**Hand-over after the visit: small tethered indoor blimp**

A university robotics group wants a radio-piloted helium blimp for flight experiments and open days. They will build it themselves, two a year, in a workshop with no tooling budget. Parts and bought items should stay under 700 euros per craft.

**Where it lives**
- It is stored filled in a bay 2.7 m long and carried through a doorway 1.05 m wide.
- Halls are at 20 to 30 °C. Their balloon gas is at least 95% helium, and one fill may use 1.4 m³ at most.
- Their filling nozzle is 8 mm. Their packs are 7.4 V with XT30 plugs.

**What it must do**
- Hover, climb, sink, turn on the spot and fly ahead at 1 m/s.
- Run 1.2 hours at steady thrust on one charge, drawing no more than 40 W at any time.
- Stop its thrust when the radio link is lost, then sink slowly.
- Stay on two cords, each held by a helper who may pull with 10 N.
- Show at least 0.8 m² of the team's blue on each flank, with a name field of at least 650 × 250 mm.

**What it must survive**
- It will drift into walls. Allow for a 10 N knock anywhere on a thruster, and nothing that spins may touch the hull or a wall.
- Helpers catch it by the gondola, with the thrust off. Allow 20 N sideways at the middle of its length.
- A damaged thruster must come off as a unit with hand tools, between two demonstrations.

There is no payload beyond its own battery. The group will change the electronics often, so they want these open to reach.

The designer's answer:

**1. The hottest day sets the mass**

At 30 °C with 95% gas, a cubic metre lifts about 0.96 kg. At 20 °C with pure gas it lifts about 1.04 kg. I choose a hull of 1.21 m³, which lifts 1,160 to 1,260 g. I want the craft about 10 g heavy, so that it sinks without power. Without trim weights it may therefore weigh 1,170 g at most. My estimate is 1,147 g, which leaves 23 g. That reserve decides many of the choices below.

**2. A hull that passes the door**

A sphere needs the least film. At the door's 1.05 m it holds only 0.61 m³ and lifts 0.58 kg, less than the gondola's 0.7 kg without trim weights. So the hull is a cylinder of 891 mm diameter with tapered ends. It is 2,424 mm long over its sealed tips and 932 mm wide over its seams.

It is made of two flat panels of 0.03 mm metallised polyester. The polyethylene face heat-seals without adhesive. About 6.5 m² weighs 6.5 × 0.03 × 1.39 = 0.27 kg, and film of 0.05 mm would add 0.18 kg. Each panel end is cut in two points with a dart between them. A plain six-sided flat of the same area would fill to an estimated 1.09 m³, too little to fly. A first hull must confirm both volumes.

The blue banners are 0.025 mm film, 1,200 mm long and 1,003 mm round the flank. The pair weighs 84 g, and double the thickness would cost another 84 g. They are taped only round their edges. Each carries a name panel of 760 × 280 mm. Six short tapes also lie across the belly.

**3. Steering at walking pace**

Fins are useless here. At 0.5 m/s the dynamic pressure is 0.15 Pa, so a 0.1 m² fin gives about 0.015 N. Four fixed thrusters would work, but two more motors and propellers weigh 69 g, against 31 g for two servos, and they need two more guards. The reserve is 23 g.

So there are two thrusters, 300 mm apart, and each tilts 90° up and down from level. Unequal thrust turns the craft. Each drives a 127 mm propeller from a brushed size 180 motor, for about 0.5 N steady and 0.6 N in bursts. Brushed motors and hobby servos serve the cost aim. The propellers turn opposite ways, so at equal thrust their torques cancel.

Each propeller's axis crosses its tilt axis, so thrust puts no torque on the servo. The pod's weight does: 70 g at no more than 40 mm is 0.027 N·m, against 0.08 N·m rated and 0.25 N·m at stall.

**4. Hanging a gondola from thin film**

A tilting guard reaches 95 mm from its axis. Held close under the belly it would touch the film. Two spruce uprights, 10 × 20 × 300 mm, leave at least 190 mm between guard and hull. Downward thrust still blows up onto the hull and loses some of its effect. The low weight also rights the craft.

Screws cannot hold in film. Each upright ends in a nylon saddle that lies in a sling of 75 mm tape, which meets the hull at a tangent. With its trim weights for an ordinary day, each end carries 3.8 N, so each leg pulls 3.8 / (2 sin 18°) = 6.1 N. Over 109 × 75 mm of adhesive that is 0.75 kPa.

The 4 mm plywood deck is open. It has the control board aft, the battery forward and the cross beam in the gap between them. An M5 stud under each end takes up to fourteen washers of 5.5 g. Four to twenty-two washers cover the range of lift.

**5. Knocks go into bearings, not the servo's spline**

A pod fixed straight to the servo would hang every knock on its small output shaft. Instead a 3.98 mm steel stub shaft runs in two flanged bearings, 16.2 mm apart between centres. A 10 N knock at the guard's outboard rim, square to the tilt axis, puts 10 × 120.1 / 16.2 = 74 N on the outer bearing. The static rating must be confirmed with the supplier; I expect about 140 N.

The shaft sees 168 MPa at that bearing. At its cross hole it sees a nominal 430 MPa, if the hub relieves nothing. The hole's edge may see twice that. Hardened 420 steel yields above 1,000 MPa. The 8 × 6 mm aluminium beam reaches about 70 MPa at its pin hole, and 6063-T6 yields at about 170 MPa.

A cross pin in the shaft's forked end passes torque and little else. It costs about 1.5° of play either way.

**6. Blades away from film and walls**

The guard is a five-hooped ring of 156 mm, which leaves 12.5 mm at the blade tips. Three hoops of the same mass would leave slots of 7 mm, wide enough for a child's finger; five leave 3.5 mm. It begins 27 mm from the tilt axis and so clears the bracket, whose farthest corner is at 24 mm. Mount, spokes and guard are one print. The motor hangs by its face, bare in the slipstream.

**7. Power and leads**

Two motors at 1.3 A take at most 19 W, and the electronics about 1 W. In 1.2 h that is 24 Wh of the pack's 31 Wh. The board carries a 7 A fuse, a switched MOSFET, two motor bridges limited to 1.5 A and a 5 V regulator.

Motor leads loop round the tilt axis, pass through guides in the bracket and are tied to the beam with the servo leads. The hull's film conducts, so bare contacts stay on the gondola.

**8. Making two a year**

No mould pays at this number, which also serves the cost aim.
- Film, tape, plywood and pads: cut flat by laser. Curves come from the hull.
- Saddles, feet, beam block, brackets, couplers and pods: printed in PA12 powder. Hollows need openings for the powder, and fitted holes are drilled afterwards.
- Stub shafts: turned, slotted, cross-drilled, hardened and ground.
- Beam and uprights: cut to length and drilled.
- Control board: FR4, etched, fitted with its parts and soldered.
- Bought: servos, motors, propellers, bearings, battery, receiver, valve, connectors and fasteners.

**9. Assembly and service**

1. Bond the valve into the port panel, seal the darts and the seam, and test with air.
2. Tape on banners, name panels, belly tapes and tether tabs.
3. On the bench, bond the coupler pins, bond and pin the shafts into the pods, and screw in the motors.
4. Screw each coupler to its servo horn. Set the bearings in epoxy, lay in the servo and slide the shaft through, which lines everything up. Fit clip, servo screws and propeller.
5. Build the deck with feet, beam block, studs, uprights, beam, board and receiver. Pin on the thrusters, plug in and tie the leads.
6. Sling the saddles, bolt on the gondola, draw out the air, tie the cords and fill with helium.
7. Strap in the battery, then add washers until it hangs level and slightly heavy.

To change a thruster, pull two plugs, cut one tie and drive out one pin.

**10. Check against the brief**

- Bay and door: met, 2.42 m long and 0.93 m wide.
- Gas: met by calculation, 1.21 m³.
- Stored filled at 20 to 30 °C: not shown. If a taut hull warms by 10 °C, its pressure can rise by 3.5 kPa, which pulls the seams with 3.5 × 0.4455 = 1.6 N/mm. The seal's strength must be measured, and a relief valve, which isn't in the model yet, chosen to suit.
- Lift at 20 to 30 °C: to be tested. The estimated mass leaves only 23 g on the hottest day, and 2% less air pressure uses that up. The group must tell us how high its halls lie. If pressure there falls further, the hull must grow: 100 mm more barrel lifts about 48 g net.
- 1 m/s: to be tested. With a drag coefficient of 0.5, drag is 0.19 N against 1 N of thrust.
- Hover, climb, sink and turn: to be tested. Full steady thrust acts far below the hull and pitches the nose up about 8°.
- 1.2 hours: met by calculation.
- 40 W: to be measured, though the sum stays below it even if everything peaks at once. Both servos stalled take 9 W, the electronics 1 W, and about 2 W is lost in the 5 V regulator. With both motors at their limit of 1.5 A and a full pack's 8.4 V, that makes 2 × 1.5 × 8.4 + 12 = 37 W. The 3 W left must cover the current limit's tolerance and errors in these estimates; if it doesn't, the limit must be set lower. A limit of 2.1 A would give bursts of 0.85 N, but take 47 W.
- Radio loss: to be tested. The controller must cut thrust after 0.5 s; its firmware is still to be written.
- Cords, 10 N: to be tested. A straight pull puts about 7 kPa on the tabs' adhesive, but a slanting one also peels it.
- Colour and name: met, 0.99 m² of blue shows round a name panel of 760 × 280 mm.
- 10 N knock: missed at the worst place. At the points of the rim farthest from the tilt axis, 95 mm away, it gives up to 0.95 N·m, above the servo's stall torque, and can damage its gears or the coupler. A slip clutch would add mass, but each tilt drive needs a sprung one between its stop and the pod, which gives way between the servo's rated 0.08 N·m and its 0.25 N·m at stall, then returns the pod to its angle. Its spring, its place and its mass have still to be worked out.
- Blades clear of hull and walls: guard stiffness to be tested.
- Fingers clear of the blades: missed. The 3.5 mm slots round the guard's ring stop even a child's finger, but its front and back are open. Both need a grille, the front one removable so that the propeller can go in. Its bars must stand close enough to stop a child's finger and be stiff enough to stay off the blades; they have still to be worked out. This costs thrust and, with the clutches and the relief valve, mass: what the 23 g reserve cannot carry needs a longer hull, for which bay and gas leave room.
- 20 N catch: uprights met, 10 × 280 / 667 = 4 MPa, where clear spruce breaks at about 60 MPa. With the hull held still, one sling leg could reach 82 N, and a catch at one end doubles both figures; to be tested.
- Thruster change: met with hand tools; the time is to be tested.
- Nozzle, plug and open electronics: met, with an 8 mm valve bore, an XT30 socket and no cover over the deck.
- 700 euros: not costed; a priced parts list is needed before release. Printing, laser cutting, brushed motors and hobby servos serve it.

The model that follows still has guards open at front and back, rigid tilt drives and no relief valve. Grilles, clutches and relief valve must be drawn and weighed before it is released.

design.py (build123d, millimetres) builds the pieces and their assembly, and ends with product, the parts list, where each made piece names the folder of its shop programs. Its other words: bodies: what moves as one, the first standing still; joins: how the copies of a body hold; joints: a tree, each at 0 in the pose drawn; holds_by: the pair that keeps a setting, or hand, or load; cables: drawn only; order: each copy with the way it comes from, and how far; show: about six seconds of the product at work; stands: false if it is held, hung or bolted down; in_place: wound, tied or threaded where it sits; yearly: how many are made in a year; spec: the ratings, loads, sizes and flows of such a product; drives: what moves each axis; balances: it walks, flies, swims or balances. Part 1 of 2:

FILE: design.py
"""Tethered indoor blimp: a two-panel foil hull, and an open gondola with two tilting thrusters. The nose is at +x."""

import functools
import math
from bisect import bisect

from build123d import *


# Hull: two panels of metallised polyester film with a polyethylene face, heat-sealed in the upright middle plane.
# Each end of a panel is cut in two points, with a sealed dart between them, so that four seams meet at each tip
HULL_R = 445.5
FILM = 0.03
SEAM = 12  # width of the sealed fins
PANEL_CORNER, PANEL_ROUND, PANEL_POINT = 920, 400, 1385  # the flat's seal line: from its middle to a point's corners, their radius, and to the point's end
BARREL, SHOULDER, TIP = 610, 790, 1200  # the barrel is drawn round, though the seams pull it up to 10 out of round at its ends
# The filled hull, 1.21 m3: x, radius on a seam, radius midway between two seams. The darts begin at the shoulder
END_ROWS = [(BARREL, HULL_R, HULL_R), (700, 454, 431), (750, 461, 419), (SHOULDER, 465, 408), (850, 460, 388), (890, 444, 367),
            (930, 416, 339), (980, 345, 295), (1020, 274, 251), (1060, 208, 202), (1140, 88, 90), (TIP, 4, 4)]
# creases where the spare film gathers: x, depth, angle round the panel from the upper seam
CREASES = [(665, 4, 125), (725, 5, 140), (745, 5, 35), (805, 8, 145), (775, 5, 115), (830, 8, 55), (865, 8, 130), (925, 8, 40),
           (945, 7, 120), (985, 8, 150), (1005, 7, 50), (1055, 5, 125), (1085, 5, 45), (1125, 3, 140)]
CREASE_W, CREASE_SPREAD = 24, 32  # half width in mm, half length in degrees
SECTION_STEP, GORE_POINTS = 15, 16
VALVE_X, VALVE_ANGLE, VALVE_BORE = -455, 41, 8  # low on the port side
VALVE_FLANGE, VALVE_D, VALVE_H = 44, 13, 16

# Sheets and tapes on the hull; angles are measured round the hull from the belly seam
GLUE = 0.05  # tapes and tabs are self-adhesive; banners and name panels are held only by 12 mm transfer tape round their edges
BANNER_L, BANNER_FROM, BANNER_TO, BANNER_T = 1200, 50, 179, 0.025
NAME_L, NAME_FROM, NAME_TO, NAME_T = 760, 69, 105, 0.05
TAPE_T = 0.05
HANGER_TAPE_W, HANGER_TAPE_TO = 75, 32
BELLY_TAPE_W, BELLY_TAPE_FROM, BELLY_TAPE_TO = 48, 1, 40
BELLY_TAPE_X = (-560, -350, 430)
TAB_L, TAB_H, TAB_T, TAB_EYE, TAB_EYE_AT, TAB_GAP = 70, 34, 0.25, 5, 24, 1.5
TAB_X = (770, -570, -870)  # nose tether, and the two legs of the tail tether's fork
FORK_KNOT = (-800, 110)  # x, and depth under the belly
WINDER_L, WINDER_W, WINDER_NOTCH, WINDER_EYE = 110, 56, 18, 5
NOSE_WINDER_X, TAIL_WINDER_X = 1170, -740

# Gondola frame
DECK_Z = 620
DECK_L, DECK_W, DECK_T = 324, 62, 4
UPRIGHT_X, UPRIGHT_L, UPRIGHT_T, UPRIGHT_W = 150, 300, 10, 20
SOCKET_DEPTH, SOCKET_WALL, SOCKET_PLAY, SOCKET_BOLT = 30, 2.2, 0.5, 21
FOOT_W, FOOT_T, FOOT_FLOOR, FOOT_SCREW_Y = 48, 3, 6, 19
SPIGOT_L, SPIGOT_W, SPIGOT_H, SPIGOT_PLAY = 20, 9, 3.6, 0.3  # oblong pilots, which locate and clock feet and beam block in the deck
STUD_D, STUD_L, STUD_FLATS, STUD_HEAD, STUD_PLAY = 5, 35, 8, 3.5, 0.3  # ISO 4017 M5, under each end of the deck
WEIGHT_D, WEIGHT_BORE, WEIGHT_T = 25, 5.3, 1.5  # penny washers of 5.5 g; a stud takes fourteen
TRIM_WEIGHTS = {-1: 7, 1: 7}  # aft and forward, as it is weighed off for an ordinary day
SADDLE_L, SADDLE_W, SADDLE_LEAN, SADDLE_DROP, SADDLE_R, SADDLE_SKIN, SEAM_SLOT = 50, 100, 18, 17, 20, 1.2, 2
BOSS_D, BOSS_H, PILOT, PILOT_DEPTH, CLEAR_M3 = 7.5, 12, 2.3, 10.5, 3.4  # for 2.9 mm thread-forming screws
BEAM_X, BEAM_L, BEAM_D, BEAM_WALL, BEAM_H, BEAM_PLAY = -25, 200, 8, 1, 8, 0.1
BLOCK_Y, BLOCK_W, BLOCK_SCREW_X, BEAM_SLEEVE, BRIDGE_T, CRADLE_H, BEAM_BOLT_HOLE = 22, 10, 11, 12.4, 2.5, 6, 2.6
BEAM_PIN_D, BEAM_PIN_L, SHAFT_PIN_D, SHAFT_PIN_L = 2, 12, 1.5, 8  # ISO 8752
COUPLER_PIN_D, COUPLER_PIN_L, COUPLER_PIN_HOLE = 1.5, 8, 1.6  # ISO 8734: solid, so that it slides in the fork; laid in dry, then bonded with epoxy from both ends
TIE_Y, TIE_W, TIE_T, TIE_BUNDLE = 44, 2.5, 1, 5
LEAD_IN = 0.4
UNDERSIZE = 0.06  # small holes in nylon are drawn as printed, and then cleared with a drill
BOND_PLAY = 0.25  # printed seats hold 0.2 either way: bearings and shafts go in free, and epoxy fills the gap
GRIP, HUB_GRIP = 0.04, 0.02  # interference of plugs, and of a propeller on its shaft

# Thruster. Stations run outboard along the tilt axis from the servo's ears
POD_Y, POD_AT = 150, 72
TILT = 80
SERVO_L, SERVO_W, SERVO_UP, SERVO_DOWN, SERVO_AXIS = 22.8, 12.2, 6.8, 15.9, 6.1  # micro servo standard
SERVO_EARS, SERVO_EAR_T, SERVO_HOLES, SERVO_COLLAR, SERVO_COLLAR_H = 32.3, 2.5, 27.8, 11.6, 4
SPLINE_D, SPLINE_H, SPLINE_TEETH, SERVO_GEAR = 4.8, 3, 21, 9
HORN_D, HORN_T, HORN_AT, HORN_SCREW_R = 19, 2.5, 15, 7
COUPLER_T, COUPLER_TO, COUPLER_PLAY, HUB_D, NOSE_D = 2.5, 26, 0.4, 9, 6.4
STOP_R, STOP_ANGLE = 14, 67  # the coupler's fan meets the beam's sleeve 3 degrees past each end of the travel
SHAFT_D, SHAFT_FROM, SHAFT_L, SHAFT_PINS, SHAFT_CHAMFER = 4, 20, 40, (22, 55), 0.3
SHAFT_PLAY = 0.02  # ground off the shaft, which slips through both bearings by hand
FORK_W, FORK_DEPTH = 1.6, 4
CLIP_D, CLIP_T, GROOVE_D, GROOVE_W = 7, 0.6, 3.2, 0.65  # DIN 6799 3.2
BEARING_D, BEARING_W, BEARING_FLANGE, BEARING_FLANGE_T = 8, 3, 9.2, 0.6  # MF84
HOUSING_D, HOUSING_FROM, HOUSING_TO, END_PLAY = 13, 29, 47, 0.3
BEAM_DROP, SLEEVE_FROM, BRACKET_PIN_AT = 17, -10, -4
WALL_T, WALL_X, GUIDE_X, GUIDE_Y, GUIDE_D = 7, (-22.5, 14.5), 9.5, -13.5, 4.5
CLEAR_M2, CLEAR_M25, PILOT_M2 = 2.2, 2.9, 1.6
# Pod. Heights run along the thrust from the tilt axis
MOTOR_D, MOTOR_FLATS, MOTOR_L, MOTOR_CAP, MOTOR_FACE = 20.4, 15.4, 32, 5, 31  # size 180 can
MOTOR_BOSS, MOTOR_BOSS_H, MOTOR_SCREW_X, MOTOR_SHAFT_D, MOTOR_SHAFT_L = 6.15, 1.6, 6, 2, 12
MOTOR_TAG_X, MOTOR_TAG_L, KNURL_L, KNURL_TEETH = 7, 3, 6, 12
COLLAR_D, COLLAR_WALL, COLLAR_H, POD_FRONT, MOUNT_W, BOSS_HOLE = 30, 2.5, 12, 2, 12, 6.6
SPINE_W, SPINE_T, AIR_GAP, VENT_D = 11, 6, 1, 2.5
LEAD_D, LEAD_HOLE, LEAD_PITCH = 1.3, 1.4, 3.2
LUG_Y, LUG_T, LUG_W, LUG_DROP = -11, 3, 8, 14
GUARD_D, GUARD_WALL, GUARD_FROM, GUARD_TO, GUARD_POSTS = 156, 2, 27, 54, 12
HOOPS, HOOP_H, RIM_W, POST_W = 5, 2.6, 4, 5  # the slots between the hoops are 3.5 high, too narrow for a child's finger
SPOKES, SPOKE_W, SPOKE_TIP_H = 6, 2.2, 5
PROP_D, PROP_PITCH, PROP_AT, PROP_HUB_D, PROP_HUB_H = 127, 76, 40.5, 9, 8
BLADE_ROWS = [(2.5, 6, 3), (10, 9, 2), (20, 14, 1.6), (33, 17, 1.3), (47, 14, 1), (58, 9, 0.8), (PROP_D / 2, 3, 0.5)]  # radius, chord, thickness
BLADE_ROOT_ANGLE = 32

# Electrics
BATTERY_X, BATTERY_L, BATTERY_W, BATTERY_H, PAD_T = 43, 96, 47, 25, 1
STRAP_X, STRAP_W, STRAP_T = 55, 25, 1.2
RECEIVER_X, RECEIVER_L, RECEIVER_W, RECEIVER_H = 116, 40, 18, 40
AERIAL_X, AERIAL_D, AERIAL_L, AERIAL_STUB, RECEIVER_SOCKET_X = 12, 5, 80, 6, -12
BOARD_X, BOARD_L, BOARD_W, BOARD_T, BOARD_R = -91, 90, 54, 1.6, 3
BOARD_HOLE, BOARD_HOLE_PITCH, SPACER_D, SPACER_H = 2.7, (82, 46), 5, 5
XH_PITCH, XH_H, XH_PLUG_H, XH_HOLE = 2.5, 7, 9, {2: 1.0, 3: 0.95}  # JST XH
XT_PITCH, XT_L, XT_W, XT_H, XT_PLUG_H, XT_HOLE = 5, 10.2, 5.2, 8, 15, 1.8  # XT30
SWITCH_PITCH, SWITCH_TRAVEL, SWITCH_HOLE, SWITCH_LEGS, SWITCH_LEG_HOLE = 2, 2, 0.8, 8.2, 1.5
# places on the board
BATTERY_SOCKET, MOTOR_SOCKET, SERVO_SOCKET, RADIO_SOCKET, SWITCH_AT = (38, 0), (28, 21), (2, 21), (-14, 21), (-16, -22)

DECK_TOP = DECK_Z + DECK_T
UPRIGHT_Z = DECK_TOP + FOOT_FLOOR
STUD_Z = UPRIGHT_Z - STUD_HEAD - STUD_PLAY
BELLY_Z = UPRIGHT_Z + UPRIGHT_L + SADDLE_DROP
HULL_Z = BELLY_Z + HULL_R
BEAM_Z = DECK_TOP + BEAM_H
TILT_Z = BEAM_Z + BEAM_DROP
SERVO_Y = POD_Y - POD_AT
BEAM_DRILL_POINT = 0.3 * (BEAM_D + BEAM_PLAY)
POD_NOSE = HOUSING_TO + BEARING_FLANGE_T + END_PLAY - POD_AT
CLIP_AT = HOUSING_FROM - BEARING_FLANGE_T - END_PLAY - CLIP_T
GROOVE_AT = CLIP_AT - SHAFT_FROM
SERVO_MID = SERVO_AXIS - SERVO_L / 2
EAR_X = (SERVO_MID - SERVO_HOLES / 2, SERVO_MID + SERVO_HOLES / 2)
BOARD_Z = DECK_TOP + SPACER_H
SOCKET_T, SOCKET_W = (size + SOCKET_PLAY + 2 * SOCKET_WALL for size in (UPRIGHT_T, UPRIGHT_W))
SIDES = (-1, 1)  # starboard, port
UP, DOWN = (Align.CENTER, Align.CENTER, Align.MIN), (Align.CENTER, Align.CENTER, Align.MAX)


# ---------------------------------------------------------------- hull

def end_size(x, column):
    """Radius on a seam (column 1) or between seams (2) at x, on a curve through the rows that never overshoots them."""
    rates = [(b[column] - a[column]) / (b[0] - a[0]) for a, b in zip(END_ROWS, END_ROWS[1:])]
    slopes = [0, *(2 * p * q / (p + q) if p * q > 0 else 0 for p, q in zip(rates, rates[1:])), rates[-1]]
    k = min(max(bisect([row[0] for row in END_ROWS], x) - 1, 0), len(rates) - 1)
    step = END_ROWS[k + 1][0] - END_ROWS[k][0]
    t, a, b = max(x - END_ROWS[k][0], 0) / step, END_ROWS[k][column], END_ROWS[k + 1][column]
    return (1 + 2 * t) * (1 - t) ** 2 * a + t * t * (3 - 2 * t) * b + t * (1 - t) * step * ((1 - t) * slopes[k] - t * slopes[k + 1])


def crease_depth(x, angle):
    """How far the creases sink the film; they die out at the seams."""
    fade = math.tanh((3 * math.sin(math.radians(2 * angle))) ** 2) * min(max(x - BARREL, 0) / 40, 1)
    return fade * sum(depth * math.exp(-((x - at) / CREASE_W) ** 2 - ((angle - turn) / CREASE_SPREAD) ** 2) for at, depth, turn in CREASES)


def hull_radius(x, angle):
    """Round on the barrel, squared by the four seams past the shoulder, and round again toward the tip."""
    seam, between, off = end_size(x, 1), end_size(x, 2), math.radians(angle % 90 - 45)
    power = 1 / (0.5 - math.log2(seam / between))
    return between / (math.cos(off) ** power + abs(math.sin(off)) ** power) ** (1 / power) - crease_depth(x, angle)


def steepness(x, angle):
    """What a millimetre square to the film measures along the radius."""
    along = hull_radius(x + 0.5, angle) - hull_radius(x - 0.5, angle)
    across = math.degrees(hull_radius(x, angle + 0.5) - hull_radius(x, angle - 0.5)) / hull_radius(x, angle)
    return math.hypot(1, along, across)


def gore(x, start, inner):
    """The film's outer or inner curve from the seam at the angle start to the next."""
    shares = [(1 - math.cos(math.pi * k / GORE_POINTS)) / 2 for k in range(GORE_POINTS + 1)]
    seam, points = end_size(x, 1), []
    short = 0 if inner else math.degrees(math.asin(FILM / seam))  # the outer curve ends on the fins' faces
    for share in shares:
        radius = hull_radius(x, start + 90 * share) - inner * FILM * steepness(x, start + 90 * share)
        points.append(Vector(radius, 0).rotate(Axis.Z, start + short + (90 - 2 * short) * share))
    ways = [Vector(0, seam * math.pi / 2).rotate(Axis.Z, angle) for angle in (start, start + 90)]
    return Edge.make_spline(points, ways, parameters=shares, scale=False)


def panel_section(x, darted):
    """One panel's section at x: the film, its half of the sealed fin at each edge, and on the cone the dart's fin."""
    fin = end_size(x, 1) + SEAM * steepness(x, 0)
    upper, lower, upper_in, lower_in = (gore(x, start, inner) for inner in (False, True) for start in (0, 90))
    dart = min(fin, end_size(x, 1) + 1 + (x - SHOULDER) ** 2 / (2 * PANEL_ROUND))
    with BuildSketch(Plane.YZ.offset(x)) as section:
        with BuildLine():
            add([upper, lower, upper_in, lower_in])
            Polyline(upper @ 1, *([(FILM, dart), (-FILM, dart)] if darted else []), lower @ 0)
            Polyline(lower @ 1, (-fin, FILM), (-fin, 0), lower_in @ 1)
            Polyline(upper_in @ 0, (fin, 0), (fin, FILM), upper @ 0)
        make_face()
    return section.sketch


def panel_sections(start, end, darted=False):
    count = round((end - start) / SECTION_STEP)
    return [panel_section(start + (end - start) * k / count, darted) for k in range(count + 1)]


@functools.cache
def make_starboard_panel():
    """Half of the hull, its sealed face on z = 0 and the belly at -y. Cut flat, it takes this shape when darts and seam are sealed and the hull is filled."""
    shoulder, cone = panel_sections(BARREL, SHOULDER), panel_sections(SHOULDER, TIP, darted=True)
    fin = cone[-1].bounding_box().size.Y / 2
    with BuildPart() as panel:
        loft(cone)
        loft(shoulder)
        extrude(shoulder[0], amount=BARREL, dir=(-1, 0, 0))
        with BuildSketch(Plane.YZ.offset(TIP)):  # the film comes down to the seam
            Circle(END_ROWS[-1][1] + 0.2)
            Rectangle(SEAM, SEAM, align=(Align.CENTER, Align.MIN), mode=Mode.INTERSECT)
        extrude(amount=FILM)
        with BuildSketch():  # the seal runs round the tip at its full width
            Polygon((TIP, -fin), (TIP + SEAM, -fin / 4), (TIP + SEAM, fin / 4), (TIP, fin), align=None)
        extrude(amount=FILM)
        mirror(about=Plane.YZ)
    return panel.part


def valve_plane():
    """On the port panel, square to the film at the valve."""
    out = Vector(0, -math.cos(math.radians(VALVE_ANGLE)), math.sin(math.radians(VALVE_ANGLE)))
    return Plane(Vector(-VALVE_X, 0, 0) + out * HULL_R, x_dir=(1, 0, 0), z_dir=out)


def make_port_panel():
    with BuildPart() as panel:
        add(make_starboard_panel())
        with Locations(valve_plane()):
            Cylinder(VALVE_BORE / 2, 4, mode=Mode.SUBTRACT)
    return panel.part


def make_valve():
    """Flanged nipple for an 8 mm filling nozzle; its soft flange follows the hull. Its inner flap is left out"""
    with BuildPart() as valve:
        with Locations((0, 0, -1)):
            Cylinder(VALVE_FLANGE / 2, 3, align=UP)
        with Locations((0, 0, -HULL_R)):
            Cylinder(HULL_R + 1, 2 * VALVE_FLANGE, rotation=(0, 90, 0), mode=Mode.INTERSECT)
            Cylinder(HULL_R, 2 * VALVE_FLANGE, rotation=(0, 90, 0), mode=Mode.SUBTRACT)
        with Locations((0, 0, 0.5)):
            Cylinder(VALVE_D / 2, VALVE_H - 0.5, align=UP)
        Cylinder(VALVE_BORE / 2, 3 * VALVE_H, mode=Mode.SUBTRACT)
    return valve.part


def make_valve_plug():
    with BuildPart() as plug:
        Cylinder(VALVE_BORE / 2, 8, align=DOWN)
        chamfer(plug.edges().sort_by(Axis.Z)[0], 1)
        Cylinder(VALVE_D / 2, 2, align=UP)
        Box(7, 2, 9, align=UP)  # pull tab
    return plug.part


def on_hull(radius, angle):
    """(y, z) of a point on the starboard side, from the hull's axis."""
    return -radius * math.sin(math.radians(angle)), -radius * math.cos(math.radians(angle))


def wrapped_sheet(length, radius, thickness, start, end):
    """A sheet that lies round the hull's axis from one angle to another."""
    radii = (radius, radius + thickness)
    with BuildPart() as sheet:
        with BuildSketch(Plane.YZ):
            with BuildLine():
                for r in radii:
                    ThreePointArc(on_hull(r, start), on_hull(r, (start + end) / 2), on_hull(r, end))
                for angle in (start, end):
                    Line(*(on_hull(r, angle) for r in radii))
            make_face()
        extrude(amount=length / 2, both=True)
    return sheet.part


# length, inner radius, thickness, from and to of each sheet
BANNER = (BANNER_L, HULL_R + GLUE, BANNER_T, BANNER_FROM, BANNER_TO)
NAME_PANEL = (NAME_L, HULL_R + 2 * GLUE + BANNER_T, NAME_T, NAME_FROM, NAME_TO)
BELLY_TAPE = (BELLY_TAPE_W, HULL_R + GLUE, TAPE_T, BELLY_TAPE_FROM, BELLY_TAPE_TO)


def make_banner():
    """Blue film from the upper seam down each flank."""
    return wrapped_sheet(*BANNER)


def make_name_panel():
    """The pale sheet that is stuck on each banner."""
    return wrapped_sheet(*NAME_PANEL)


def make_belly_tape():
    return wrapped_sheet(*BELLY_TAPE)


# half width of the saddle's flat underside, from which the tape runs straight to meet the hull at a tangent
SADDLE_FLAT = (HULL_R - SADDLE_R - (HULL_R + SADDLE_DROP - SADDLE_R) * math.cos(math.radians(SADDLE_LEAN))) / math.sin(math.radians(SADDLE_LEAN))
TAPE_WINDOW = (SOCKET_T + 1, SOCKET_W + 1, 2.5)


def sling_outline(out):
    """All that lies within the hanger tape's way, grown by out; the belly seam is at the origin."""
    with BuildSketch(Plane.YZ) as outline:
        with BuildLine():
            fold = CenterArc((SADDLE_FLAT, SADDLE_R - SADDLE_DROP), SADDLE_R + out, -90, SADDLE_LEAN)
            patch = CenterArc((0, HULL_R), HULL_R + out, SADDLE_LEAN - 90, HANGER_TAPE_TO - SADDLE_LEAN)
            Line(fold @ 1, patch @ 0)
            Polyline(patch @ 1, (0, HULL_R), (0, -SADDLE_DROP - out), fold @ 0)
        make_face()
        mirror(about=Plane.YZ)
    return outline.sketch


def make_hanger_tape():
    """One sling from flank to flank: the saddle lies in it, and its socket passes through the window."""
    outside, inside = sling_outline(GLUE + TAPE_T), sling_outline(GLUE)
    with BuildPart() as tape:
        extrude(outside, amount=HANGER_TAPE_W / 2, both=True)
        extrude(inside, amount=HANGER_TAPE_W / 2, both=True, mode=Mode.SUBTRACT)
        with BuildSketch():
            RectangleRounded(*TAPE_WINDOW)
        extrude(amount=-2 * SADDLE_DROP, mode=Mode.SUBTRACT)
    return tape.part


def make_tether_tab():
    """Stuck to the belly seam's fin, one on each side of it; the cord is tied through both, and pulls in the seam's plane."""
    with BuildPart() as tab:
        with BuildSketch() as outline:
            Polygon((-TAB_L / 2, -TAB_GAP), (-TAB_L / 2, -SEAM), (-TAB_L / 8, -TAB_H), (TAB_L / 8, -TAB_H), (TAB_L / 2, -SEAM), (TAB_L / 2, -TAB_GAP), align=None)
            fillet(outline.vertices(), 3)
            with Locations((0, -TAB_EYE_AT)):
                Circle(TAB_EYE / 2, mode=Mode.SUBTRACT)
        extrude(amount=TAB_T)
    return tab.part


def make_winder():
    """The handle at a tether's lower end, which takes the spare cord."""
    with BuildPart() as winder:
        with BuildSketch() as outline:
            Rectangle(WINDER_L, WINDER_W)
            fillet(outline.vertices(), 6)
            with GridLocations(WINDER_L, 0, 2, 1):
                Circle(WINDER_NOTCH, mode=Mode.SUBTRACT)
            with Locations((0, WINDER_W / 2 - 2 * WINDER_EYE)):
                Circle(WINDER_EYE / 2, mode=Mode.SUBTRACT)
        extrude(amount=DECK_T)
    return winder.part


# ---------------------------------------------------------------- gondola frame

@functools.cache
def upright_socket():
    """The socket for an upright's end, rising from z = 0, with its lead-in and cross bolt hole."""
    with BuildPart() as socket:
        with BuildSketch():
            RectangleRounded(SOCKET_T, SOCKET_W, 2)
            Rectangle(UPRIGHT_T + SOCKET_PLAY, UPRIGHT_W + SOCKET_PLAY, mode=Mode.SUBTRACT)
        extrude(amount=SOCKET_DEPTH)
        chamfer(socket.faces().sort_by(Axis.Z)[-1].inner_wires()[0].edges(), 0.8)
        with Locations((0, 0, SOCKET_BOLT)):
            Cylinder(CLEAR_M3 / 2, 2 * SOCKET_T, rotation=(0, 90, 0), mode=Mode.SUBTRACT)
    return socket.part


@functools.cache
def deck_spigot():
    with BuildPart() as spigot:
        with BuildSketch():
            SlotOverall(SPIGOT_L, SPIGOT_W, rotation=90)
        extrude(amount=-SPIGOT_H)
        chamfer(spigot.faces().sort_by(Axis.Z)[0].edges(), LEAD_IN)
    return spigot.part


def make_saddle():
    """A hollow wedge between the belly and the hanger tape; it straddles the seam at z = 0."""
    socket, outside, inside = upright_socket(), sling_outline(0), sling_outline(-SADDLE_SKIN)
    with BuildPart() as rooms:  # open at both ends, each side of the keel and of the middle web
        extrude(inside, amount=SADDLE_L / 2, both=True)
        Box(SADDLE_L, SADDLE_W - 2 * SADDLE_SKIN, 2 * SADDLE_DROP, mode=Mode.INTERSECT)
        with Locations((0, 0, HULL_R)):
            Cylinder(HULL_R + SADDLE_SKIN, SADDLE_L, rotation=(0, 90, 0), mode=Mode.SUBTRACT)
        for size in ((SADDLE_L, SEAM_SLOT + 2 * SADDLE_SKIN), (SOCKET_WALL, SADDLE_W), (SOCKET_T, SOCKET_W)):
            Box(*size, 2 * SADDLE_DROP, mode=Mode.SUBTRACT)
    with BuildPart() as saddle:
        with BuildSketch():
            RectangleRounded(SADDLE_L, SADDLE_W, 1)
        extrude(amount=SADDLE_DROP + 1, both=True)
        extrude(outside, amount=SADDLE_L, both=True, mode=Mode.INTERSECT)
        with Locations((0, 0, HULL_R)):
            Cylinder(HULL_R + GLUE, 2 * SADDLE_L, rotation=(0, 90, 0), mode=Mode.SUBTRACT)
        add(rooms.part, mode=Mode.SUBTRACT)
        with Locations(Location((0, 0, -SADDLE_DROP), (180, 0, 0))):
            add(socket)
        Box(2 * SADDLE_L, SEAM_SLOT, 2 * (SEAM + 1), mode=Mode.SUBTRACT)
    return saddle.part


def make_upright():
    with BuildPart() as upright:
        Box(UPRIGHT_T, UPRIGHT_W, UPRIGHT_L, align=UP)
        with Locations((0, 0, SOCKET_BOLT), (0, 0, UPRIGHT_L - SOCKET_BOLT)):
            Cylinder(CLEAR_M3 / 2, UPRIGHT_T, rotation=(0, 90, 0), mode=Mode.SUBTRACT)
    return upright.part


def make_foot():
    """Stands on the deck, screwed from below; the trim stud's head is trapped under the upright."""
    socket, spigot = upright_socket(), deck_spigot()
    with BuildPart() as foot:
        with BuildSketch():
            RectangleRounded(SOCKET_T, FOOT_W, 2)
        extrude(amount=FOOT_T)
        with BuildSketch():
            RectangleRounded(SOCKET_T, SOCKET_W, 2)
        extrude(amount=FOOT_FLOOR)
        with Locations((0, 0, FOOT_FLOOR)):
            add(socket)
        add(spigot)
        with BuildSketch():  # screw bosses, webbed to the socket
            SlotCenterToCenter(2 * FOOT_SCREW_Y, BOSS_D, rotation=90)
            Rectangle(SOCKET_T, SOCKET_W - SOCKET_WALL, mode=Mode.SUBTRACT)
        extrude(amount=BOSS_H)
        with GridLocations(0, 2 * FOOT_SCREW_Y, 1, 2):
            Cylinder(PILOT / 2, PILOT_DEPTH, align=UP, mode=Mode.SUBTRACT)
        with BuildSketch(Plane.XY.offset(FOOT_FLOOR)):
            RegularPolygon((STUD_FLATS + STUD_PLAY) / 2, 6, major_radius=False)
        extrude(amount=-STUD_HEAD - STUD_PLAY, mode=Mode.SUBTRACT)
        Cylinder((STUD_D + STUD_PLAY) / 2, 2 * FOOT_FLOOR, mode=Mode.SUBTRACT)
    return foot.part


FOOT_SCREWS = [(x * UPRIGHT_X, y * FOOT_SCREW_Y) for x in SIDES for y in SIDES]
BLOCK_SCREWS = [(BEAM_X + x * BLOCK_SCREW_X, y * BLOCK_Y) for x in SIDES for y in SIDES]
BOARD_HOLES = [(x * BOARD_HOLE_PITCH[0] / 2, y * BOARD_HOLE_PITCH[1] / 2) for x in SIDES for y in SIDES]
BOARD_SCREWS = [(BOARD_X + x, y) for x, y in BOARD_HOLES]


def make_deck():
    with BuildPart() as deck:
        with BuildSketch():
            RectangleRounded(DECK_L, DECK_W, 6)
            with Locations(*FOOT_SCREWS, *BLOCK_SCREWS):
                Circle(CLEAR_M3 / 2, mode=Mode.SUBTRACT)
            with Locations((-UPRIGHT_X, 0), (BEAM_X, 0), (UPRIGHT_X, 0)):
                SlotOverall(SPIGOT_L + SPIGOT_PLAY, SPIGOT_W + SPIGOT_PLAY, rotation=90, mode=Mode.SUBTRACT)
            with Locations(*BOARD_SCREWS):
                Circle(CLEAR_M25 / 2, mode=Mode.SUBTRACT)
            with Locations(*[(STRAP_X, side * (BATTERY_W + STRAP_T) / 2) for side in SIDES]):
                SlotOverall(STRAP_W + 4, 3, mode=Mode.SUBTRACT)
        extrude(amount=DECK_T)
    return deck.part


def round_edges(part, radius):
    return part.edges().filter_by(GeomType.CIRCLE).filter_by(lambda e: abs(e.radius - radius) < 1e-3)


def make_beam():
    """Aluminium tube 8 x 6 along y, bolted to its block through the middle and pinned in the brackets."""
    with BuildPart() as beam:
        with BuildSketch(Plane.XZ):
            Circle(BEAM_D / 2)
            Circle(BEAM_D / 2 - BEAM_WALL, mode=Mode.SUBTRACT)
        extrude(amount=BEAM_L / 2, both=True)
        chamfer(round_edges(beam, BEAM_D / 2), LEAD_IN)
        Cylinder(BEAM_BOLT_HOLE / 2, 2 * BEAM_D, mode=Mode.SUBTRACT)
        with GridLocations(0, 2 * (SERVO_Y + BRACKET_PIN_AT), 1, 2):
            Cylinder(BEAM_PIN_D / 2, 2 * BEAM_D, rotation=(0, 90, 0), mode=Mode.SUBTRACT)
    return beam.part


def make_beam_block():
    """Both eyes for the beam in one print; between them the beam lies in an open cradle, where its bolt hole is in view."""
    spigot = deck_spigot()
    with BuildPart() as block:
        Box(BLOCK_W, 2 * BLOCK_Y, BRIDGE_T, align=UP)
        Box(BLOCK_W, BLOCK_W, CRADLE_H, align=UP)
        add(spigot)
        with BuildSketch():
            with GridLocations(0, 2 * BLOCK_Y, 1, 2):
                SlotCenterToCenter(2 * BLOCK_SCREW_X, BLOCK_W)
        extrude(amount=BOSS_H)
        with Locations(*[(0, side * BLOCK_Y, BEAM_H) for side in SIDES]):
            Cylinder(BEAM_SLEEVE / 2, BLOCK_W, rotation=(90, 0, 0))
        with Locations((0, 0, BEAM_H)):
            Cylinder((BEAM_D + BEAM_PLAY) / 2, BEAM_L, rotation=(90, 0, 0), mode=Mode.SUBTRACT)
        chamfer(round_edges(block, (BEAM_D + BEAM_PLAY) / 2), LEAD_IN)
        Cylinder((CLEAR_M25 - UNDERSIZE) / 2, 2 * BEAM_H, mode=Mode.SUBTRACT)
        with GridLocations(2 * BLOCK_SCREW_X, 2 * BLOCK_Y, 2, 2):
            Cylinder(PILOT / 2, PILOT_DEPTH, align=UP, mode=Mode.SUBTRACT)
    return block.part


# ---------------------------------------------------------------- tilt joint: z outboard, y up

def make_bracket():
    """Sleeve for the beam, cradle for the servo and housing for the two bearings, in one print."""
    beam_end, top = BEAM_L / 2 - SERVO_Y, SERVO_W / 2
    with BuildPart() as bracket:
        with Locations((0, 0, HOUSING_FROM)):
            Cylinder(HOUSING_D / 2, HOUSING_TO - HOUSING_FROM, align=UP)
        with Locations((0, -BEAM_DROP, SLEEVE_FROM)):
            Cylinder(BEAM_SLEEVE / 2, HOUSING_FROM - SLEEVE_FROM + 4, align=UP)
        with BuildSketch(Plane.YZ):  # web from the sleeve up to the housing
            Polygon((-BEAM_DROP, HOUSING_FROM - 6), (-11, HOUSING_FROM - 6), (-7, HOUSING_FROM), (0, HOUSING_FROM), (0, HOUSING_TO), (-7, HOUSING_TO), (-BEAM_DROP - 3, HOUSING_FROM + 4), align=None)
        extrude(amount=2.5, both=True)
        with BuildSketch(Plane.XY.offset(SERVO_EAR_T)) as wall:
            Polygon((WALL_X[0], top), (WALL_X[0], -top - 2), (-13, -BEAM_DROP - 2), (WALL_X[1], -BEAM_DROP - 2), (WALL_X[1], top), align=None)
            fillet(wall.vertices(), 2)
            with Locations((SERVO_MID, 1)):
                Rectangle(SERVO_L + 0.5, SERVO_W + 2.4, mode=Mode.SUBTRACT)
            with Locations(*[(x, 0) for x in EAR_X]):
                Circle((PILOT_M2 - UNDERSIZE) / 2, mode=Mode.SUBTRACT)
            with Locations(*[(side * GUIDE_X, GUIDE_Y) for side in SIDES]):  # the motor's leads are pushed into these ways from below
                Circle(GUIDE_D / 2, mode=Mode.SUBTRACT)
                Rectangle(LEAD_D - 0.1, BEAM_DROP, align=(Align.CENTER, Align.MAX), mode=Mode.SUBTRACT)
        extrude(amount=WALL_T)
        with Locations((0, 0, HOUSING_FROM)):
            Cylinder((BEARING_D + BOND_PLAY) / 2, HOUSING_TO - HOUSING_FROM, align=UP, mode=Mode.SUBTRACT)
        chamfer(round_edges(bracket, (BEARING_D + BOND_PLAY) / 2), 0.15)
        with Locations((0, -BEAM_DROP, SLEEVE_FROM)):
            Cylinder((BEAM_D + BEAM_PLAY) / 2, beam_end - SLEEVE_FROM, align=UP, mode=Mode.SUBTRACT)
        chamfer(round_edges(bracket, (BEAM_D + BEAM_PLAY) / 2).sort_by(Axis.Z)[0], LEAD_IN)
        with Locations((0, -BEAM_DROP, beam_end)):
            Cone((BEAM_D + BEAM_PLAY) / 2, 0, BEAM_DRILL_POINT, align=UP, mode=Mode.SUBTRACT)
        with Locations((0, -BEAM_DROP, HOUSING_FROM - 8)):  # lets the powder out of the sleeve
            Cylinder(2, 20, align=UP, mode=Mode.SUBTRACT)
        with Locations((0, -BEAM_DROP, BRACKET_PIN_AT)):
            Cylinder((BEAM_PIN_D - UNDERSIZE) / 2, 2 * BEAM_SLEEVE, rotation=(0, 90, 0), mode=Mode.SUBTRACT)
    return bracket.part


def make_coupler():
    """Screwed to the horn. Its cross pin drives the shaft's fork, which floats in it by 1.2 either way; the fan at +x is the tilt stop."""
    with BuildPart() as coupler:
        with BuildSketch(Plane.XY.offset(HORN_AT)):
            with BuildLine():
                fan = CenterArc((0, 0), STOP_R, -STOP_ANGLE, 2 * STOP_ANGLE)
                Polyline(fan @ 1, (0, 0), fan @ 0)
            make_face()
            Circle(HORN_D / 2)
            with GridLocations(2 * HORN_SCREW_R, 0, 2, 1):
                Circle((CLEAR_M2 - UNDERSIZE) / 2, mode=Mode.SUBTRACT)
        extrude(amount=COUPLER_T)
        with Locations((0, 0, COUPLER_TO)):
            Cylinder(HUB_D / 2, COUPLER_TO - HORN_AT, align=DOWN)
            CounterSinkHole((SHAFT_D + COUPLER_PLAY) / 2, (SHAFT_D + COUPLER_PLAY) / 2 + LEAD_IN, counter_sink_angle=90)
        with Locations((0, 0, SHAFT_PINS[0])):
            Cylinder((COUPLER_PIN_HOLE - UNDERSIZE) / 2, 2 * HUB_D, rotation=(90, 0, 0), mode=Mode.SUBTRACT)
    return coupler.part


def make_stub_shaft():
    """Forked at its inboard end; the clip and the pod's hub locate it on the two bearings."""
    with BuildPart() as shaft:
        Cylinder((SHAFT_D - SHAFT_PLAY) / 2, SHAFT_L, align=UP)
        chamfer(shaft.edges().filter_by(GeomType.CIRCLE), SHAFT_CHAMFER)
        with BuildSketch(Plane.XY.offset(GROOVE_AT)):
            Circle(SHAFT_D)
            Circle(GROOVE_D / 2, mode=Mode.SUBTRACT)
        extrude(amount=GROOVE_W, mode=Mode.SUBTRACT)
        with BuildSketch(Plane.XZ):  # fork, with its lead-in
            Rectangle(FORK_W, 2 * FORK_DEPTH)
            RegularPolygon(FORK_W / 2 + SHAFT_CHAMFER, 4)
        extrude(amount=SHAFT_D, both=True, mode=Mode.SUBTRACT)
        with Locations((0, 0, SHAFT_PINS[1] - SHAFT_FROM)):
            Cylinder(SHAFT_PIN_D / 2, 2 * SHAFT_D, rotation=(90, 0, 0), mode=Mode.SUBTRACT)
    return shaft.part


def make_servo_case():
    with BuildPart() as case:
        with Locations((SERVO_MID, 0, -SERVO_DOWN)):
            Box(SERVO_L, SERVO_W, SERVO_UP + SERVO_DOWN, align=UP)
        fillet(case.edges().filter_by(Axis.Z), 0.6)
        with BuildSketch():
            with Locations((SERVO_MID, 0)):
                RectangleRounded(SERVO_EARS, SERVO_W, 1)
            with Locations(*[(x, 0) for x in EAR_X]):
                Circle(CLEAR_M2 / 2, mode=Mode.SUBTRACT)
        extrude(amount=SERVO_EAR_T)
        with BuildSketch(Plane.XY.offset(SERVO_UP)):  # gear covers
            Circle(SERVO_COLLAR / 2)
            with Locations((-6.6, 0)):
                Circle(2.8)
        extrude(amount=SERVO_COLLAR_H)
        with Locations((0, 0, SERVO_UP + SERVO_COLLAR_H)):
            Hole(SPLINE_D / 2 + 0.05, 2)
        with Locations((0, 0, SERVO_UP + SERVO_COLLAR_H - 1.5)):  # room for the output gear
            Cylinder(SERVO_GEAR / 2 + 0.2, 1.1, mode=Mode.SUBTRACT)
    return case.part


def make_servo_output():
    top = SERVO_UP + SERVO_COLLAR_H + SPLINE_H
    with BuildPart() as output:
        with Locations((0, 0, top)):
            Cylinder(SPLINE_D / 2, SPLINE_H + 2, align=DOWN)
            with PolarLocations(SPLINE_D / 2, SPLINE_TEETH):
                Box(0.5, 0.3, SPLINE_H - 0.4, align=DOWN, mode=Mode.SUBTRACT)
        with Locations((0, 0, top - SPLINE_H - 1.5)):  # the output gear, captive under the cover; its teeth are left out
            Cylinder(SERVO_GEAR / 2, 1)
    return output.part


def make_servo_horn():
    """The servo's round aluminium horn, with its centre screw."""
    seat = SERVO_UP + SERVO_COLLAR_H
    with BuildPart() as horn:
        with Locations((0, 0, HORN_AT)):
            Cylinder(HORN_D / 2, HORN_T, align=DOWN)
            Cylinder(SPLINE_D / 2 + 1.2, HORN_AT - seat - 0.5, align=DOWN)
            Cylinder(1.9, 1.4, align=UP)
            with GridLocations(2 * HORN_SCREW_R, 0, 2, 1):
                Hole(1)
        with Locations((0, 0, seat)):
            Cylinder(SPLINE_D / 2, SPLINE_H, align=UP, mode=Mode.SUBTRACT)
    return horn.part


def make_bearing_outer_ring():
    with BuildPart() as ring:
        Cylinder(BEARING_D / 2, BEARING_W, align=UP)
        Cylinder(BEARING_FLANGE / 2, BEARING_FLANGE_T, align=UP)
        Cylinder(3.7, 0.3, align=UP, mode=Mode.SUBTRACT)  # the shield lies below the rings' faces
        Hole(2.65)
    return ring.part


def make_bearing_inner_ring():
    with BuildPart() as ring:
        Cylinder(2.6, BEARING_W, align=UP)
        Hole(SHAFT_D / 2)
    return ring.part


# ---------------------------------------------------------------- pod: z along the thrust, y outboard

def can_outline(plane, grow):
    with BuildSketch(plane) as outline:
        Circle(MOTOR_D / 2 + grow)
        Rectangle(2 * MOTOR_D, MOTOR_FLATS + 2 * grow, mode=Mode.INTERSECT)
    return outline.sketch


def make_pod():
    """Tilt hub, spine, motor mount, spokes and the five-hoop guard, in one print. The motor hangs by its face, bare to the slipstream."""
    guard_r, front, spine_y = GUARD_D / 2, MOTOR_FACE + POD_FRONT, -MOTOR_FLATS / 2 - AIR_GAP
    window_h = (GUARD_TO - GUARD_FROM - HOOPS * HOOP_H) / (HOOPS - 1)
    with BuildPart() as spoke:
        with BuildSketch(Plane.XZ):
            root, tip = COLLAR_D / 2 - 1, guard_r - 1
            Polygon((root, front - COLLAR_H), (tip, GUARD_FROM), (tip, GUARD_FROM + SPOKE_TIP_H), (root, front), align=None)
        extrude(amount=SPOKE_W / 2, both=True)
    with BuildPart() as window:
        with BuildSketch(Plane.YZ.offset(guard_r - 8)):
            with Locations((0, PROP_AT)):
                with GridLocations(0, HOOP_H + window_h, 1, HOOPS - 1):
                    RectangleRounded(math.pi * GUARD_D / GUARD_POSTS - POST_W, window_h, 1.5)
        extrude(amount=10)
    with BuildPart() as pod:
        with BuildSketch(Plane.XZ):  # the ring, with a rim inside its lower edge
            with Locations((guard_r, GUARD_FROM)):
                Rectangle(GUARD_WALL, GUARD_TO - GUARD_FROM, align=(Align.MAX, Align.MIN))
                Rectangle(RIM_W, GUARD_WALL, align=(Align.MAX, Align.MIN))
        revolve(axis=Axis.Z)
        with PolarLocations(0, GUARD_POSTS, 180 / GUARD_POSTS):
            add(window.part, mode=Mode.SUBTRACT)
        with PolarLocations(0, SPOKES):
            add(spoke.part)
        with BuildSketch(Plane.XY.offset(front)):  # collar; air passes between it and the motor
            Circle(COLLAR_D / 2)
            Circle(COLLAR_D / 2 - COLLAR_WALL, mode=Mode.SUBTRACT)
        extrude(amount=-COLLAR_H)
        with BuildSketch(Plane.XY.offset(MOTOR_FACE)):  # the cross that the motor is screwed to
            Rectangle(COLLAR_D, MOUNT_W)
            Rectangle(SPINE_W, COLLAR_D)
            Circle(COLLAR_D / 2 - 1, mode=Mode.INTERSECT)
            Circle((BOSS_HOLE - UNDERSIZE) / 2, mode=Mode.SUBTRACT)
            with GridLocations(2 * MOTOR_SCREW_X, 0, 2, 1):
                Circle((CLEAR_M2 - UNDERSIZE) / 2, mode=Mode.SUBTRACT)
        extrude(amount=POD_FRONT)
        with BuildSketch(Plane.XZ.offset(-spine_y)):  # spine
            Circle(SPINE_W / 2)
            Rectangle(SPINE_W, front, align=(Align.CENTER, Align.MIN))
        extrude(amount=SPINE_T)
        with BuildSketch(Plane.XZ.offset(-LUG_Y)):  # lug that holds the leads, so that they never bend at their solder
            with Locations((0, -LUG_DROP / 2)):
                SlotCenterToCenter(LUG_DROP, LUG_W, rotation=90)
            with Locations(*[(x, -LUG_DROP) for x in pin_row(2, LEAD_PITCH)]):
                Circle((LEAD_HOLE - UNDERSIZE) / 2, mode=Mode.SUBTRACT)
        extrude(amount=LUG_T)
        with BuildSketch():  # tilt hub; its nose touches the bearing's inner ring only
            Polygon((0, spine_y), (0, POD_NOSE), (NOSE_D / 2, POD_NOSE), (HUB_D / 2, POD_NOSE + 2), (HUB_D / 2, spine_y), align=None)
        revolve(axis=Axis.Y)
        with Locations(Location((0, POD_NOSE, 0), (90, 0, 0))):  # the shaft stops on the bore's floor; spare epoxy leaves by the vent
            CounterSinkHole((SHAFT_D + BOND_PLAY) / 2, (SHAFT_D + BOND_PLAY) / 2 + 0.15, depth=SHAFT_FROM + SHAFT_L - POD_AT - POD_NOSE, counter_sink_angle=40)
            Hole(VENT_D / 2, depth=-POD_NOSE)
        with Locations((0, SHAFT_PINS[1] - POD_AT, 0)):
            Cylinder((SHAFT_PIN_D - UNDERSIZE) / 2, 2 * HUB_D, mode=Mode.SUBTRACT)
    return pod.part


def make_motor_can():
    can, cap = can_outline(Plane.XY, 0), can_outline(Plane.XY, -0.4)
    with BuildPart() as motor:
        extrude(can, amount=MOTOR_CAP - MOTOR_L)
        fillet(motor.faces().sort_by(Axis.Z)[-1].edges(), 0.8)
        with Locations((0, 0, MOTOR_CAP - MOTOR_L)):
            add(extrude(cap, amount=-MOTOR_CAP, mode=Mode.PRIVATE))
        Cylinder(MOTOR_BOSS / 2, MOTOR_BOSS_H, align=UP)
        Cylinder(MOTOR_SHAFT_D / 2 + 0.02, 8, mode=Mode.SUBTRACT)
        with GridLocations(2 * MOTOR_SCREW_X, 0, 2, 1):
            Cylinder(1, 3, align=DOWN, mode=Mode.SUBTRACT)
        with Locations((0, 0, -MOTOR_L)):
            Cylinder(MOTOR_BOSS / 2, 1.5, align=DOWN)
            with GridLocations(2 * MOTOR_TAG_X, 0, 2, 1):
                Box(0.4, 2, MOTOR_TAG_L, align=DOWN)
    return motor.part


def make_motor_shaft():
    with BuildPart() as shaft:
        with Locations((0, 0, MOTOR_SHAFT_L)):
            Cylinder(MOTOR_SHAFT_D / 2, MOTOR_SHAFT_L + 3.9, align=DOWN)
        chamfer(shaft.edges().sort_by(Axis.Z)[-1], 0.2)
        with Locations((0, 0, MOTOR_SHAFT_L)):  # straight knurl for the propeller
            with PolarLocations(MOTOR_SHAFT_D / 2, KNURL_TEETH):
                Box(0.16, 0.16, KNURL_L, align=DOWN, mode=Mode.SUBTRACT)
    return shaft.part


@functools.cache
def make_left_hand_propeller():
    with BuildPart() as blade:
        for radius, chord, thickness in BLADE_ROWS:
            with BuildSketch(Plane.YZ.offset(radius)):
                Ellipse(chord / 2, thickness / 2, rotation=-min(math.degrees(math.atan2(PROP_PITCH, 2 * math.pi * radius)), BLADE_ROOT_ANGLE))
        loft()
    with BuildPart() as prop:
        Cylinder(PROP_HUB_D / 2, PROP_HUB_H, rotation=(0, 0, 90))
        fillet(prop.edges().sort_by(Axis.Z)[-1], 1)
        with PolarLocations(0, 2):
            add(blade.part)
        with Locations((0, 0, MOTOR_FACE + MOTOR_SHAFT_L - PROP_AT)):
            Cylinder((MOTOR_SHAFT_D - HUB_GRIP) / 2, PROP_HUB_H, align=DOWN, mode=Mode.SUBTRACT)
    return prop.part


def make_right_hand_propeller():
    left_hand = make_left_hand_propeller()
    with BuildPart() as prop:
        mirror(left_hand, about=Plane.XZ)
    return prop.part


# ---------------------------------------------------------------- electrics

def pin_row(count, pitch):
    return [(k - (count - 1) / 2) * pitch for k in range(count)]


def to_side(place, side):
    return place[0], side * place[1]


def make_control_board():
    """Fuse, main switch, 5 V regulator, mixing controller and two current-limited motor bridges."""
    holes = [(BATTERY_SOCKET[0], BATTERY_SOCKET[1] + y, XT_HOLE) for y in pin_row(2, XT_PITCH)]
    for (x, y), ways in [(RADIO_SOCKET, 3), *((to_side(place, side), ways) for side in SIDES for place, ways in ((MOTOR_SOCKET, 2), (SERVO_SOCKET, 3)))]:
        holes += [(x + pin, y, XH_HOLE[ways]) for pin in pin_row(ways, XH_PITCH)]
    holes += [(SWITCH_AT[0] + x, SWITCH_AT[1], SWITCH_HOLE) for x in pin_row(3, SWITCH_PITCH)]
    holes += [(SWITCH_AT[0] + x, SWITCH_AT[1], SWITCH_LEG_HOLE) for x in pin_row(2, SWITCH_LEGS)]
    with BuildPart() as board:
        with BuildSketch():
            RectangleRounded(BOARD_L, BOARD_W, BOARD_R)
            for x, y, d in [*holes, *((x, y, BOARD_HOLE) for x, y in BOARD_HOLES)]:
                with Locations((x, y)):
                    Circle(d / 2, mode=Mode.SUBTRACT)
        extrude(amount=BOARD_T)
    return board.part


def xh_socket(ways):
    span = (ways - 1) * XH_PITCH
    with BuildPart() as socket:
        with Locations((0, -0.5, 0)):
            Box(span + 4.9, 5.75, XH_H, align=UP)
        with Locations((0, -0.5, 1.8)):
            Box(span + 3.4, 4.2, XH_H, align=UP, mode=Mode.SUBTRACT)
        with Locations((0, 2, 3)):  # keyway
            Box(1.6, 2, XH_H, align=UP, mode=Mode.SUBTRACT)
        with Locations(*[(x, 0, -3.4) for x in pin_row(ways, XH_PITCH)]):
            Box(0.64, 0.64, 9.4, align=UP)
    return socket.part


def xh_plug(ways):
    span = (ways - 1) * XH_PITCH
    with BuildPart() as plug:
        with Locations((0, -0.5, 1.8)):
            Box(span + 3.4 + GRIP, 4.2, XH_PLUG_H - 1.8, align=UP)
        with Locations((0, -0.5, XH_PLUG_H)):
            Box(span + 4.8, 4.2, 1, align=DOWN)
        with Locations((0, 1.8, 3.2)):  # key
            Box(1.4, 0.8, XH_PLUG_H - 3.2, align=UP)
        with Locations(*[(x, 0, 0) for x in pin_row(ways, XH_PITCH)]):
            Box(0.64, 0.64, 6.5, align=UP, mode=Mode.SUBTRACT)
    return plug.part


def make_motor_socket():
    return xh_socket(2)


def make_motor_plug():
    return xh_plug(2)


def make_signal_socket():
    return xh_socket(3)


def make_signal_plug():
    return xh_plug(3)


def xt_outline(height, shrink):
    """One end is rounded, which keys the plug."""
    with BuildSketch(Plane.XY.offset(height)) as outline:
        Rectangle(XT_W - 2 * shrink, XT_L - 2 * shrink)
        fillet(outline.vertices().group_by(Axis.Y)[0], 1.5)
    return outline.sketch


def make_battery_socket():
    shell, mouth = xt_outline(0, 0), xt_outline(2, 0.6)
    with BuildPart() as socket:
        extrude(shell, amount=XT_H)
        extrude(mouth, amount=XT_H, mode=Mode.SUBTRACT)
        with Locations(*[(0, y, -3) for y in pin_row(2, XT_PITCH)]):
            Cylinder(0.8, XT_H + 2, align=UP)
    return socket.part


def make_battery_plug():
    grip, nose = xt_outline(XT_H, 0), xt_outline(2, 0.6 - GRIP / 2)
    with BuildPart() as plug:
        extrude(grip, amount=XT_PLUG_H - XT_H)
        extrude(nose, amount=XT_H - 2)
        with GridLocations(0, XT_PITCH, 1, 2):
            Cylinder(0.8, XT_H, align=UP, mode=Mode.SUBTRACT)
    return plug.part


def make_switch_body():
    with BuildPart() as body:
        Box(8.6, 4.4, 4.7, align=UP)
        with Locations((0, 0, 3.7)):
            Box(2 + SWITCH_TRAVEL, 2.2, 1, align=UP, mode=Mode.SUBTRACT)
        with GridLocations(SWITCH_PITCH, 0, 3, 1):
            Box(0.5, 0.3, 3, align=DOWN)
        with GridLocations(SWITCH_LEGS, 0, 2, 1):
            Box(0.3, 1.2, 3, align=DOWN)
    return body.part


def make_switch_lever():
    """Drawn switched on."""
    with BuildPart() as lever:
        with Locations((SWITCH_TRAVEL / 2, 0, 3.75)):
            Box(2, 2, 5, align=UP)
    return lever.part


def make_battery():
    with BuildPart() as battery:
        Box(BATTERY_L, BATTERY_W, BATTERY_H, align=UP)
        fillet(battery.edges(), 2.5)
    return battery.part


def make_battery_pad():
    """Keeps the pack from creeping under its strap"""
    with BuildPart() as pad:
        with BuildSketch():
            RectangleRounded(BATTERY_L - 6, BATTERY_W - 7, 4)
        extrude(amount=PAD_T)
    return pad.part


def make_battery_strap():
    """Round the pack and through the deck's slots, lapped on top."""
    high = DECK_T + PAD_T + BATTERY_H
    with BuildPart() as strap:
        with BuildSketch(Plane.YZ):
            with Locations((0, high / 2)):
                RectangleRounded(BATTERY_W + 2 * STRAP_T, high + 2 * STRAP_T, 2.5 + STRAP_T)
                RectangleRounded(BATTERY_W, high, 2.5, mode=Mode.SUBTRACT)
            with Locations((0, high + STRAP_T)):
                Rectangle(BATTERY_W - 10, STRAP_T, align=(Align.CENTER, Align.MIN))
        extrude(amount=STRAP_W / 2, both=True)
    return strap.part

def make_receiver():
    with BuildPart() as receiver:
        Box(RECEIVER_L, RECEIVER_W, RECEIVER_H, align=UP)
        fillet(receiver.edges(), 2)
        with Locations((RECEIVER_SOCKET_X, 0, RECEIVER_H - XH_H + 1.8)):  # keyed socket for power and the serial channel data
            with Locations((0, -0.5, 0)):
                Box(2 * XH_PITCH + 3.4, 4.2, XH_H, align=UP, mode=Mode.SUBTRACT)
            with Locations((0, 1.8, 1.2)):
                Box(1.6, 1, XH_H, align=UP, mode=Mode.SUBTRACT)
            with GridLocations(XH_PITCH, 0, 3, 1):
                Box(0.64, 0.64, 4.2, align=UP)
        with Locations((AERIAL_X, 0, RECEIVER_H)):
            Hole((AERIAL_D - GRIP) / 2, AERIAL_STUB)
    return receiver.part


def make_aerial():
    with BuildPart() as aerial:
        Cylinder(AERIAL_D, AERIAL_L / 3, align=UP)
        chamfer(aerial.edges().sort_by(Axis.Z)[-1], 1.5)
        with Locations((0, 0, -AERIAL_STUB)):
            Cylinder(AERIAL_D / 2, AERIAL_STUB + AERIAL_L, align=UP)
        fillet(aerial.edges().sort_by(Axis.Z)[-1], 1.5)
    return aerial.part


def make_receiver_pad():
    """Double-sided foam tape"""
    with BuildPart() as pad:
        with BuildSketch():
            RectangleRounded(RECEIVER_L - 4, RECEIVER_W - 4, 2)
        extrude(amount=PAD_T)
    return pad.part


def make_cable_tie():
    """Round the beam, and the leads on its after side."""
    reach = BEAM_D / 2 + TIE_BUNDLE / 2
    with BuildPart() as tie:
        for grow, mode in ((TIE_T, Mode.ADD), (0, Mode.SUBTRACT)):
            with BuildSketch(Plane.XZ):
                with Locations((-reach / 2 + (BEAM_D - TIE_BUNDLE) / 4, 0)):
                    SlotOverall(BEAM_D + TIE_BUNDLE + 2 * grow, BEAM_D + 2 * grow)
            extrude(amount=TIE_W / 2, both=True, mode=mode)
        with Locations((0, 0, BEAM_D / 2 + TIE_T / 2)):
            Box(5, 4.7, 3.6, align=UP)
    return tie.part


# ---------------------------------------------------------------- standard parts

def pan_screw(d, length, head, high, pointed=False):
    """ISO 7045, or the thread-forming screw with the same head."""
    with BuildPart() as screw:
        Cylinder(head / 2, high, align=UP)
        fillet(screw.edges().sort_by(Axis.Z)[-1], high / 2)
        with Locations((0, 0, high)):
            with PolarLocations(0, 2, angular_range=180):
                Box(head / 2, d / 5, high / 2, align=DOWN, mode=Mode.SUBTRACT)
        tip = 0.8 * d if pointed else 0.12 * d
        Cylinder(d / 2, length - tip, align=DOWN)
        with Locations((0, 0, -length)):
            Cone(0.1 * d if pointed else d / 2 - tip, d / 2, tip, align=UP)
    return screw.part


def lock_nut(d, flats, steel, high):
    """ISO 10511."""
    with BuildPart() as nut:
        with BuildSketch():
            RegularPolygon(flats / 2, 6, major_radius=False)
        extrude(amount=steel)
        Cylinder(0.47 * flats, high, align=UP)
        fillet(nut.edges().sort_by(Axis.Z)[-1], 0.4)
        Hole(d / 2)
    return nut.part


def spring_pin(d, length):
    """ISO 8752, centred on its origin."""
    with BuildPart() as pin:
        Cylinder(d / 2, length)
        chamfer(pin.edges().filter_by(GeomType.CIRCLE), d / 10)
        Cylinder(0.3 * d, length, mode=Mode.SUBTRACT)
        with Locations((d / 2, 0, 0)):
            Box(d, d / 8, length, mode=Mode.SUBTRACT)
    return pin.part


def make_upright_bolt():
    return pan_screw(3, 20, 5.6, 2.4)


def make_upright_nut():
    return lock_nut(3, 5.5, 2.4, 4)


def make_deck_screw():
    return pan_screw(2.9, 13, 5.5, 2.4, pointed=True)


def make_servo_screw():
    return pan_screw(2, 8, 3.8, 1.6, pointed=True)


def make_horn_screw():
    return pan_screw(2, 5, 4, 1.6)


def make_motor_screw():
    return pan_screw(2, 4, 4, 1.6)


def make_board_screw():
    return pan_screw(2.5, 14, 5, 2.1)


def make_board_nut():
    return lock_nut(2.5, 5, 2, 2.75)


def make_beam_bolt():
    return pan_screw(2.5, 20, 5, 2.1)


def make_trim_stud():
    with BuildPart() as stud:
        with BuildSketch():
            RegularPolygon(STUD_FLATS / 2, 6, major_radius=False)
        extrude(amount=STUD_HEAD)
        Cylinder(STUD_D / 2, STUD_L, align=DOWN)
        chamfer(stud.edges().sort_by(Axis.Z)[0], 0.6)
    return stud.part


def make_trim_weight():
    with BuildPart() as weight:
        Cylinder(WEIGHT_D / 2, WEIGHT_T, align=UP)
        Hole(WEIGHT_BORE / 2)
    return weight.part


def make_trim_nut():
    return lock_nut(STUD_D, STUD_FLATS, 4.7, 6.2)


def make_shaft_clip():
    """DIN 6799, open toward -y."""
    with BuildPart() as clip:
        with BuildSketch():
            Circle(CLIP_D / 2)
            Circle(GROOVE_D / 2, mode=Mode.SUBTRACT)
            Rectangle(0.85 * GROOVE_D, CLIP_D, align=(Align.CENTER, Align.MAX), mode=Mode.SUBTRACT)
        extrude(amount=CLIP_T)
    return clip.part


def make_beam_pin():
    return spring_pin(BEAM_PIN_D, BEAM_PIN_L)


def make_shaft_pin():
    return spring_pin(SHAFT_PIN_D, SHAFT_PIN_L)


def make_coupler_pin():
    """ISO 8734, centred on its origin."""
    with BuildPart() as pin:
        Cylinder(COUPLER_PIN_D / 2, COUPLER_PIN_L)
        chamfer(pin.edges().filter_by(GeomType.CIRCLE), COUPLER_PIN_D / 10)
    return pin.part


def make_board_spacer():
    with BuildPart() as spacer:
        Cylinder(SPACER_D / 2, SPACER_H, align=UP)
        Hole(BOARD_HOLE / 2)
    return spacer.part


# ---------------------------------------------------------------- places

THRUST = Vector(math.cos(math.radians(TILT)), 0, math.sin(math.radians(TILT)))
FLIP = Rot(180, 0, 0)
BOARD = Pos(BOARD_X, 0, BOARD_Z)
RECEIVER = Pos(RECEIVER_X, 0, DECK_TOP + PAD_T)
RECEIVER_PLUG = RECEIVER * Pos(RECEIVER_SOCKET_X, 0, RECEIVER_H - XH_H)
BOLTS = [(end, z) for z in (UPRIGHT_Z + SOCKET_BOLT, UPRIGHT_Z + UPRIGHT_L - SOCKET_BOLT) for end in SIDES]


def flank(side, x=0):
    """For what is built about the hull's axis, on the starboard side."""
    return Location((x, 0, HULL_Z), (0, 0, 90 + 90 * side))


def seam_face(side, x=0, z=HULL_Z, off=0):
    """On the seam's plane: z outboard, y up."""
    return Plane((x, side * off, z), x_dir=(-side, 0, 0), z_dir=(0, side, 0)).location


def tab_place(side, x):
    """On the belly seam, along its slope."""
    slope = end_size(abs(x + 0.5), 1) - end_size(abs(x - 0.5), 1)
    return seam_face(side, x, HULL_Z - end_size(abs(x), 1)) * Rot(0, 0, side * math.degrees(math.atan(slope)))


def fixed(side, station=0):
    return seam_face(side, BEAM_X, TILT_Z, SERVO_Y + station)


def turning(side, station=0):
    """As fixed, but y follows the thrust."""
    return fixed(side, station) * Rot(0, 0, side * (90 - TILT))


def pod(side, height=0):
    return Plane(Vector(BEAM_X, side * POD_Y, TILT_Z) + THRUST * height, x_dir=Vector(0, side, 0).cross(THRUST), z_dir=THRUST).location


def bearings(side):
    return [turning(side, HOUSING_FROM - BEARING_FLANGE_T), turning(side, HOUSING_TO + BEARING_FLANGE_T) * FLIP]


def on_board(place):
    return BOARD * Pos(*place, BOARD_T)


VALVE = seam_face(1) * valve_plane().location
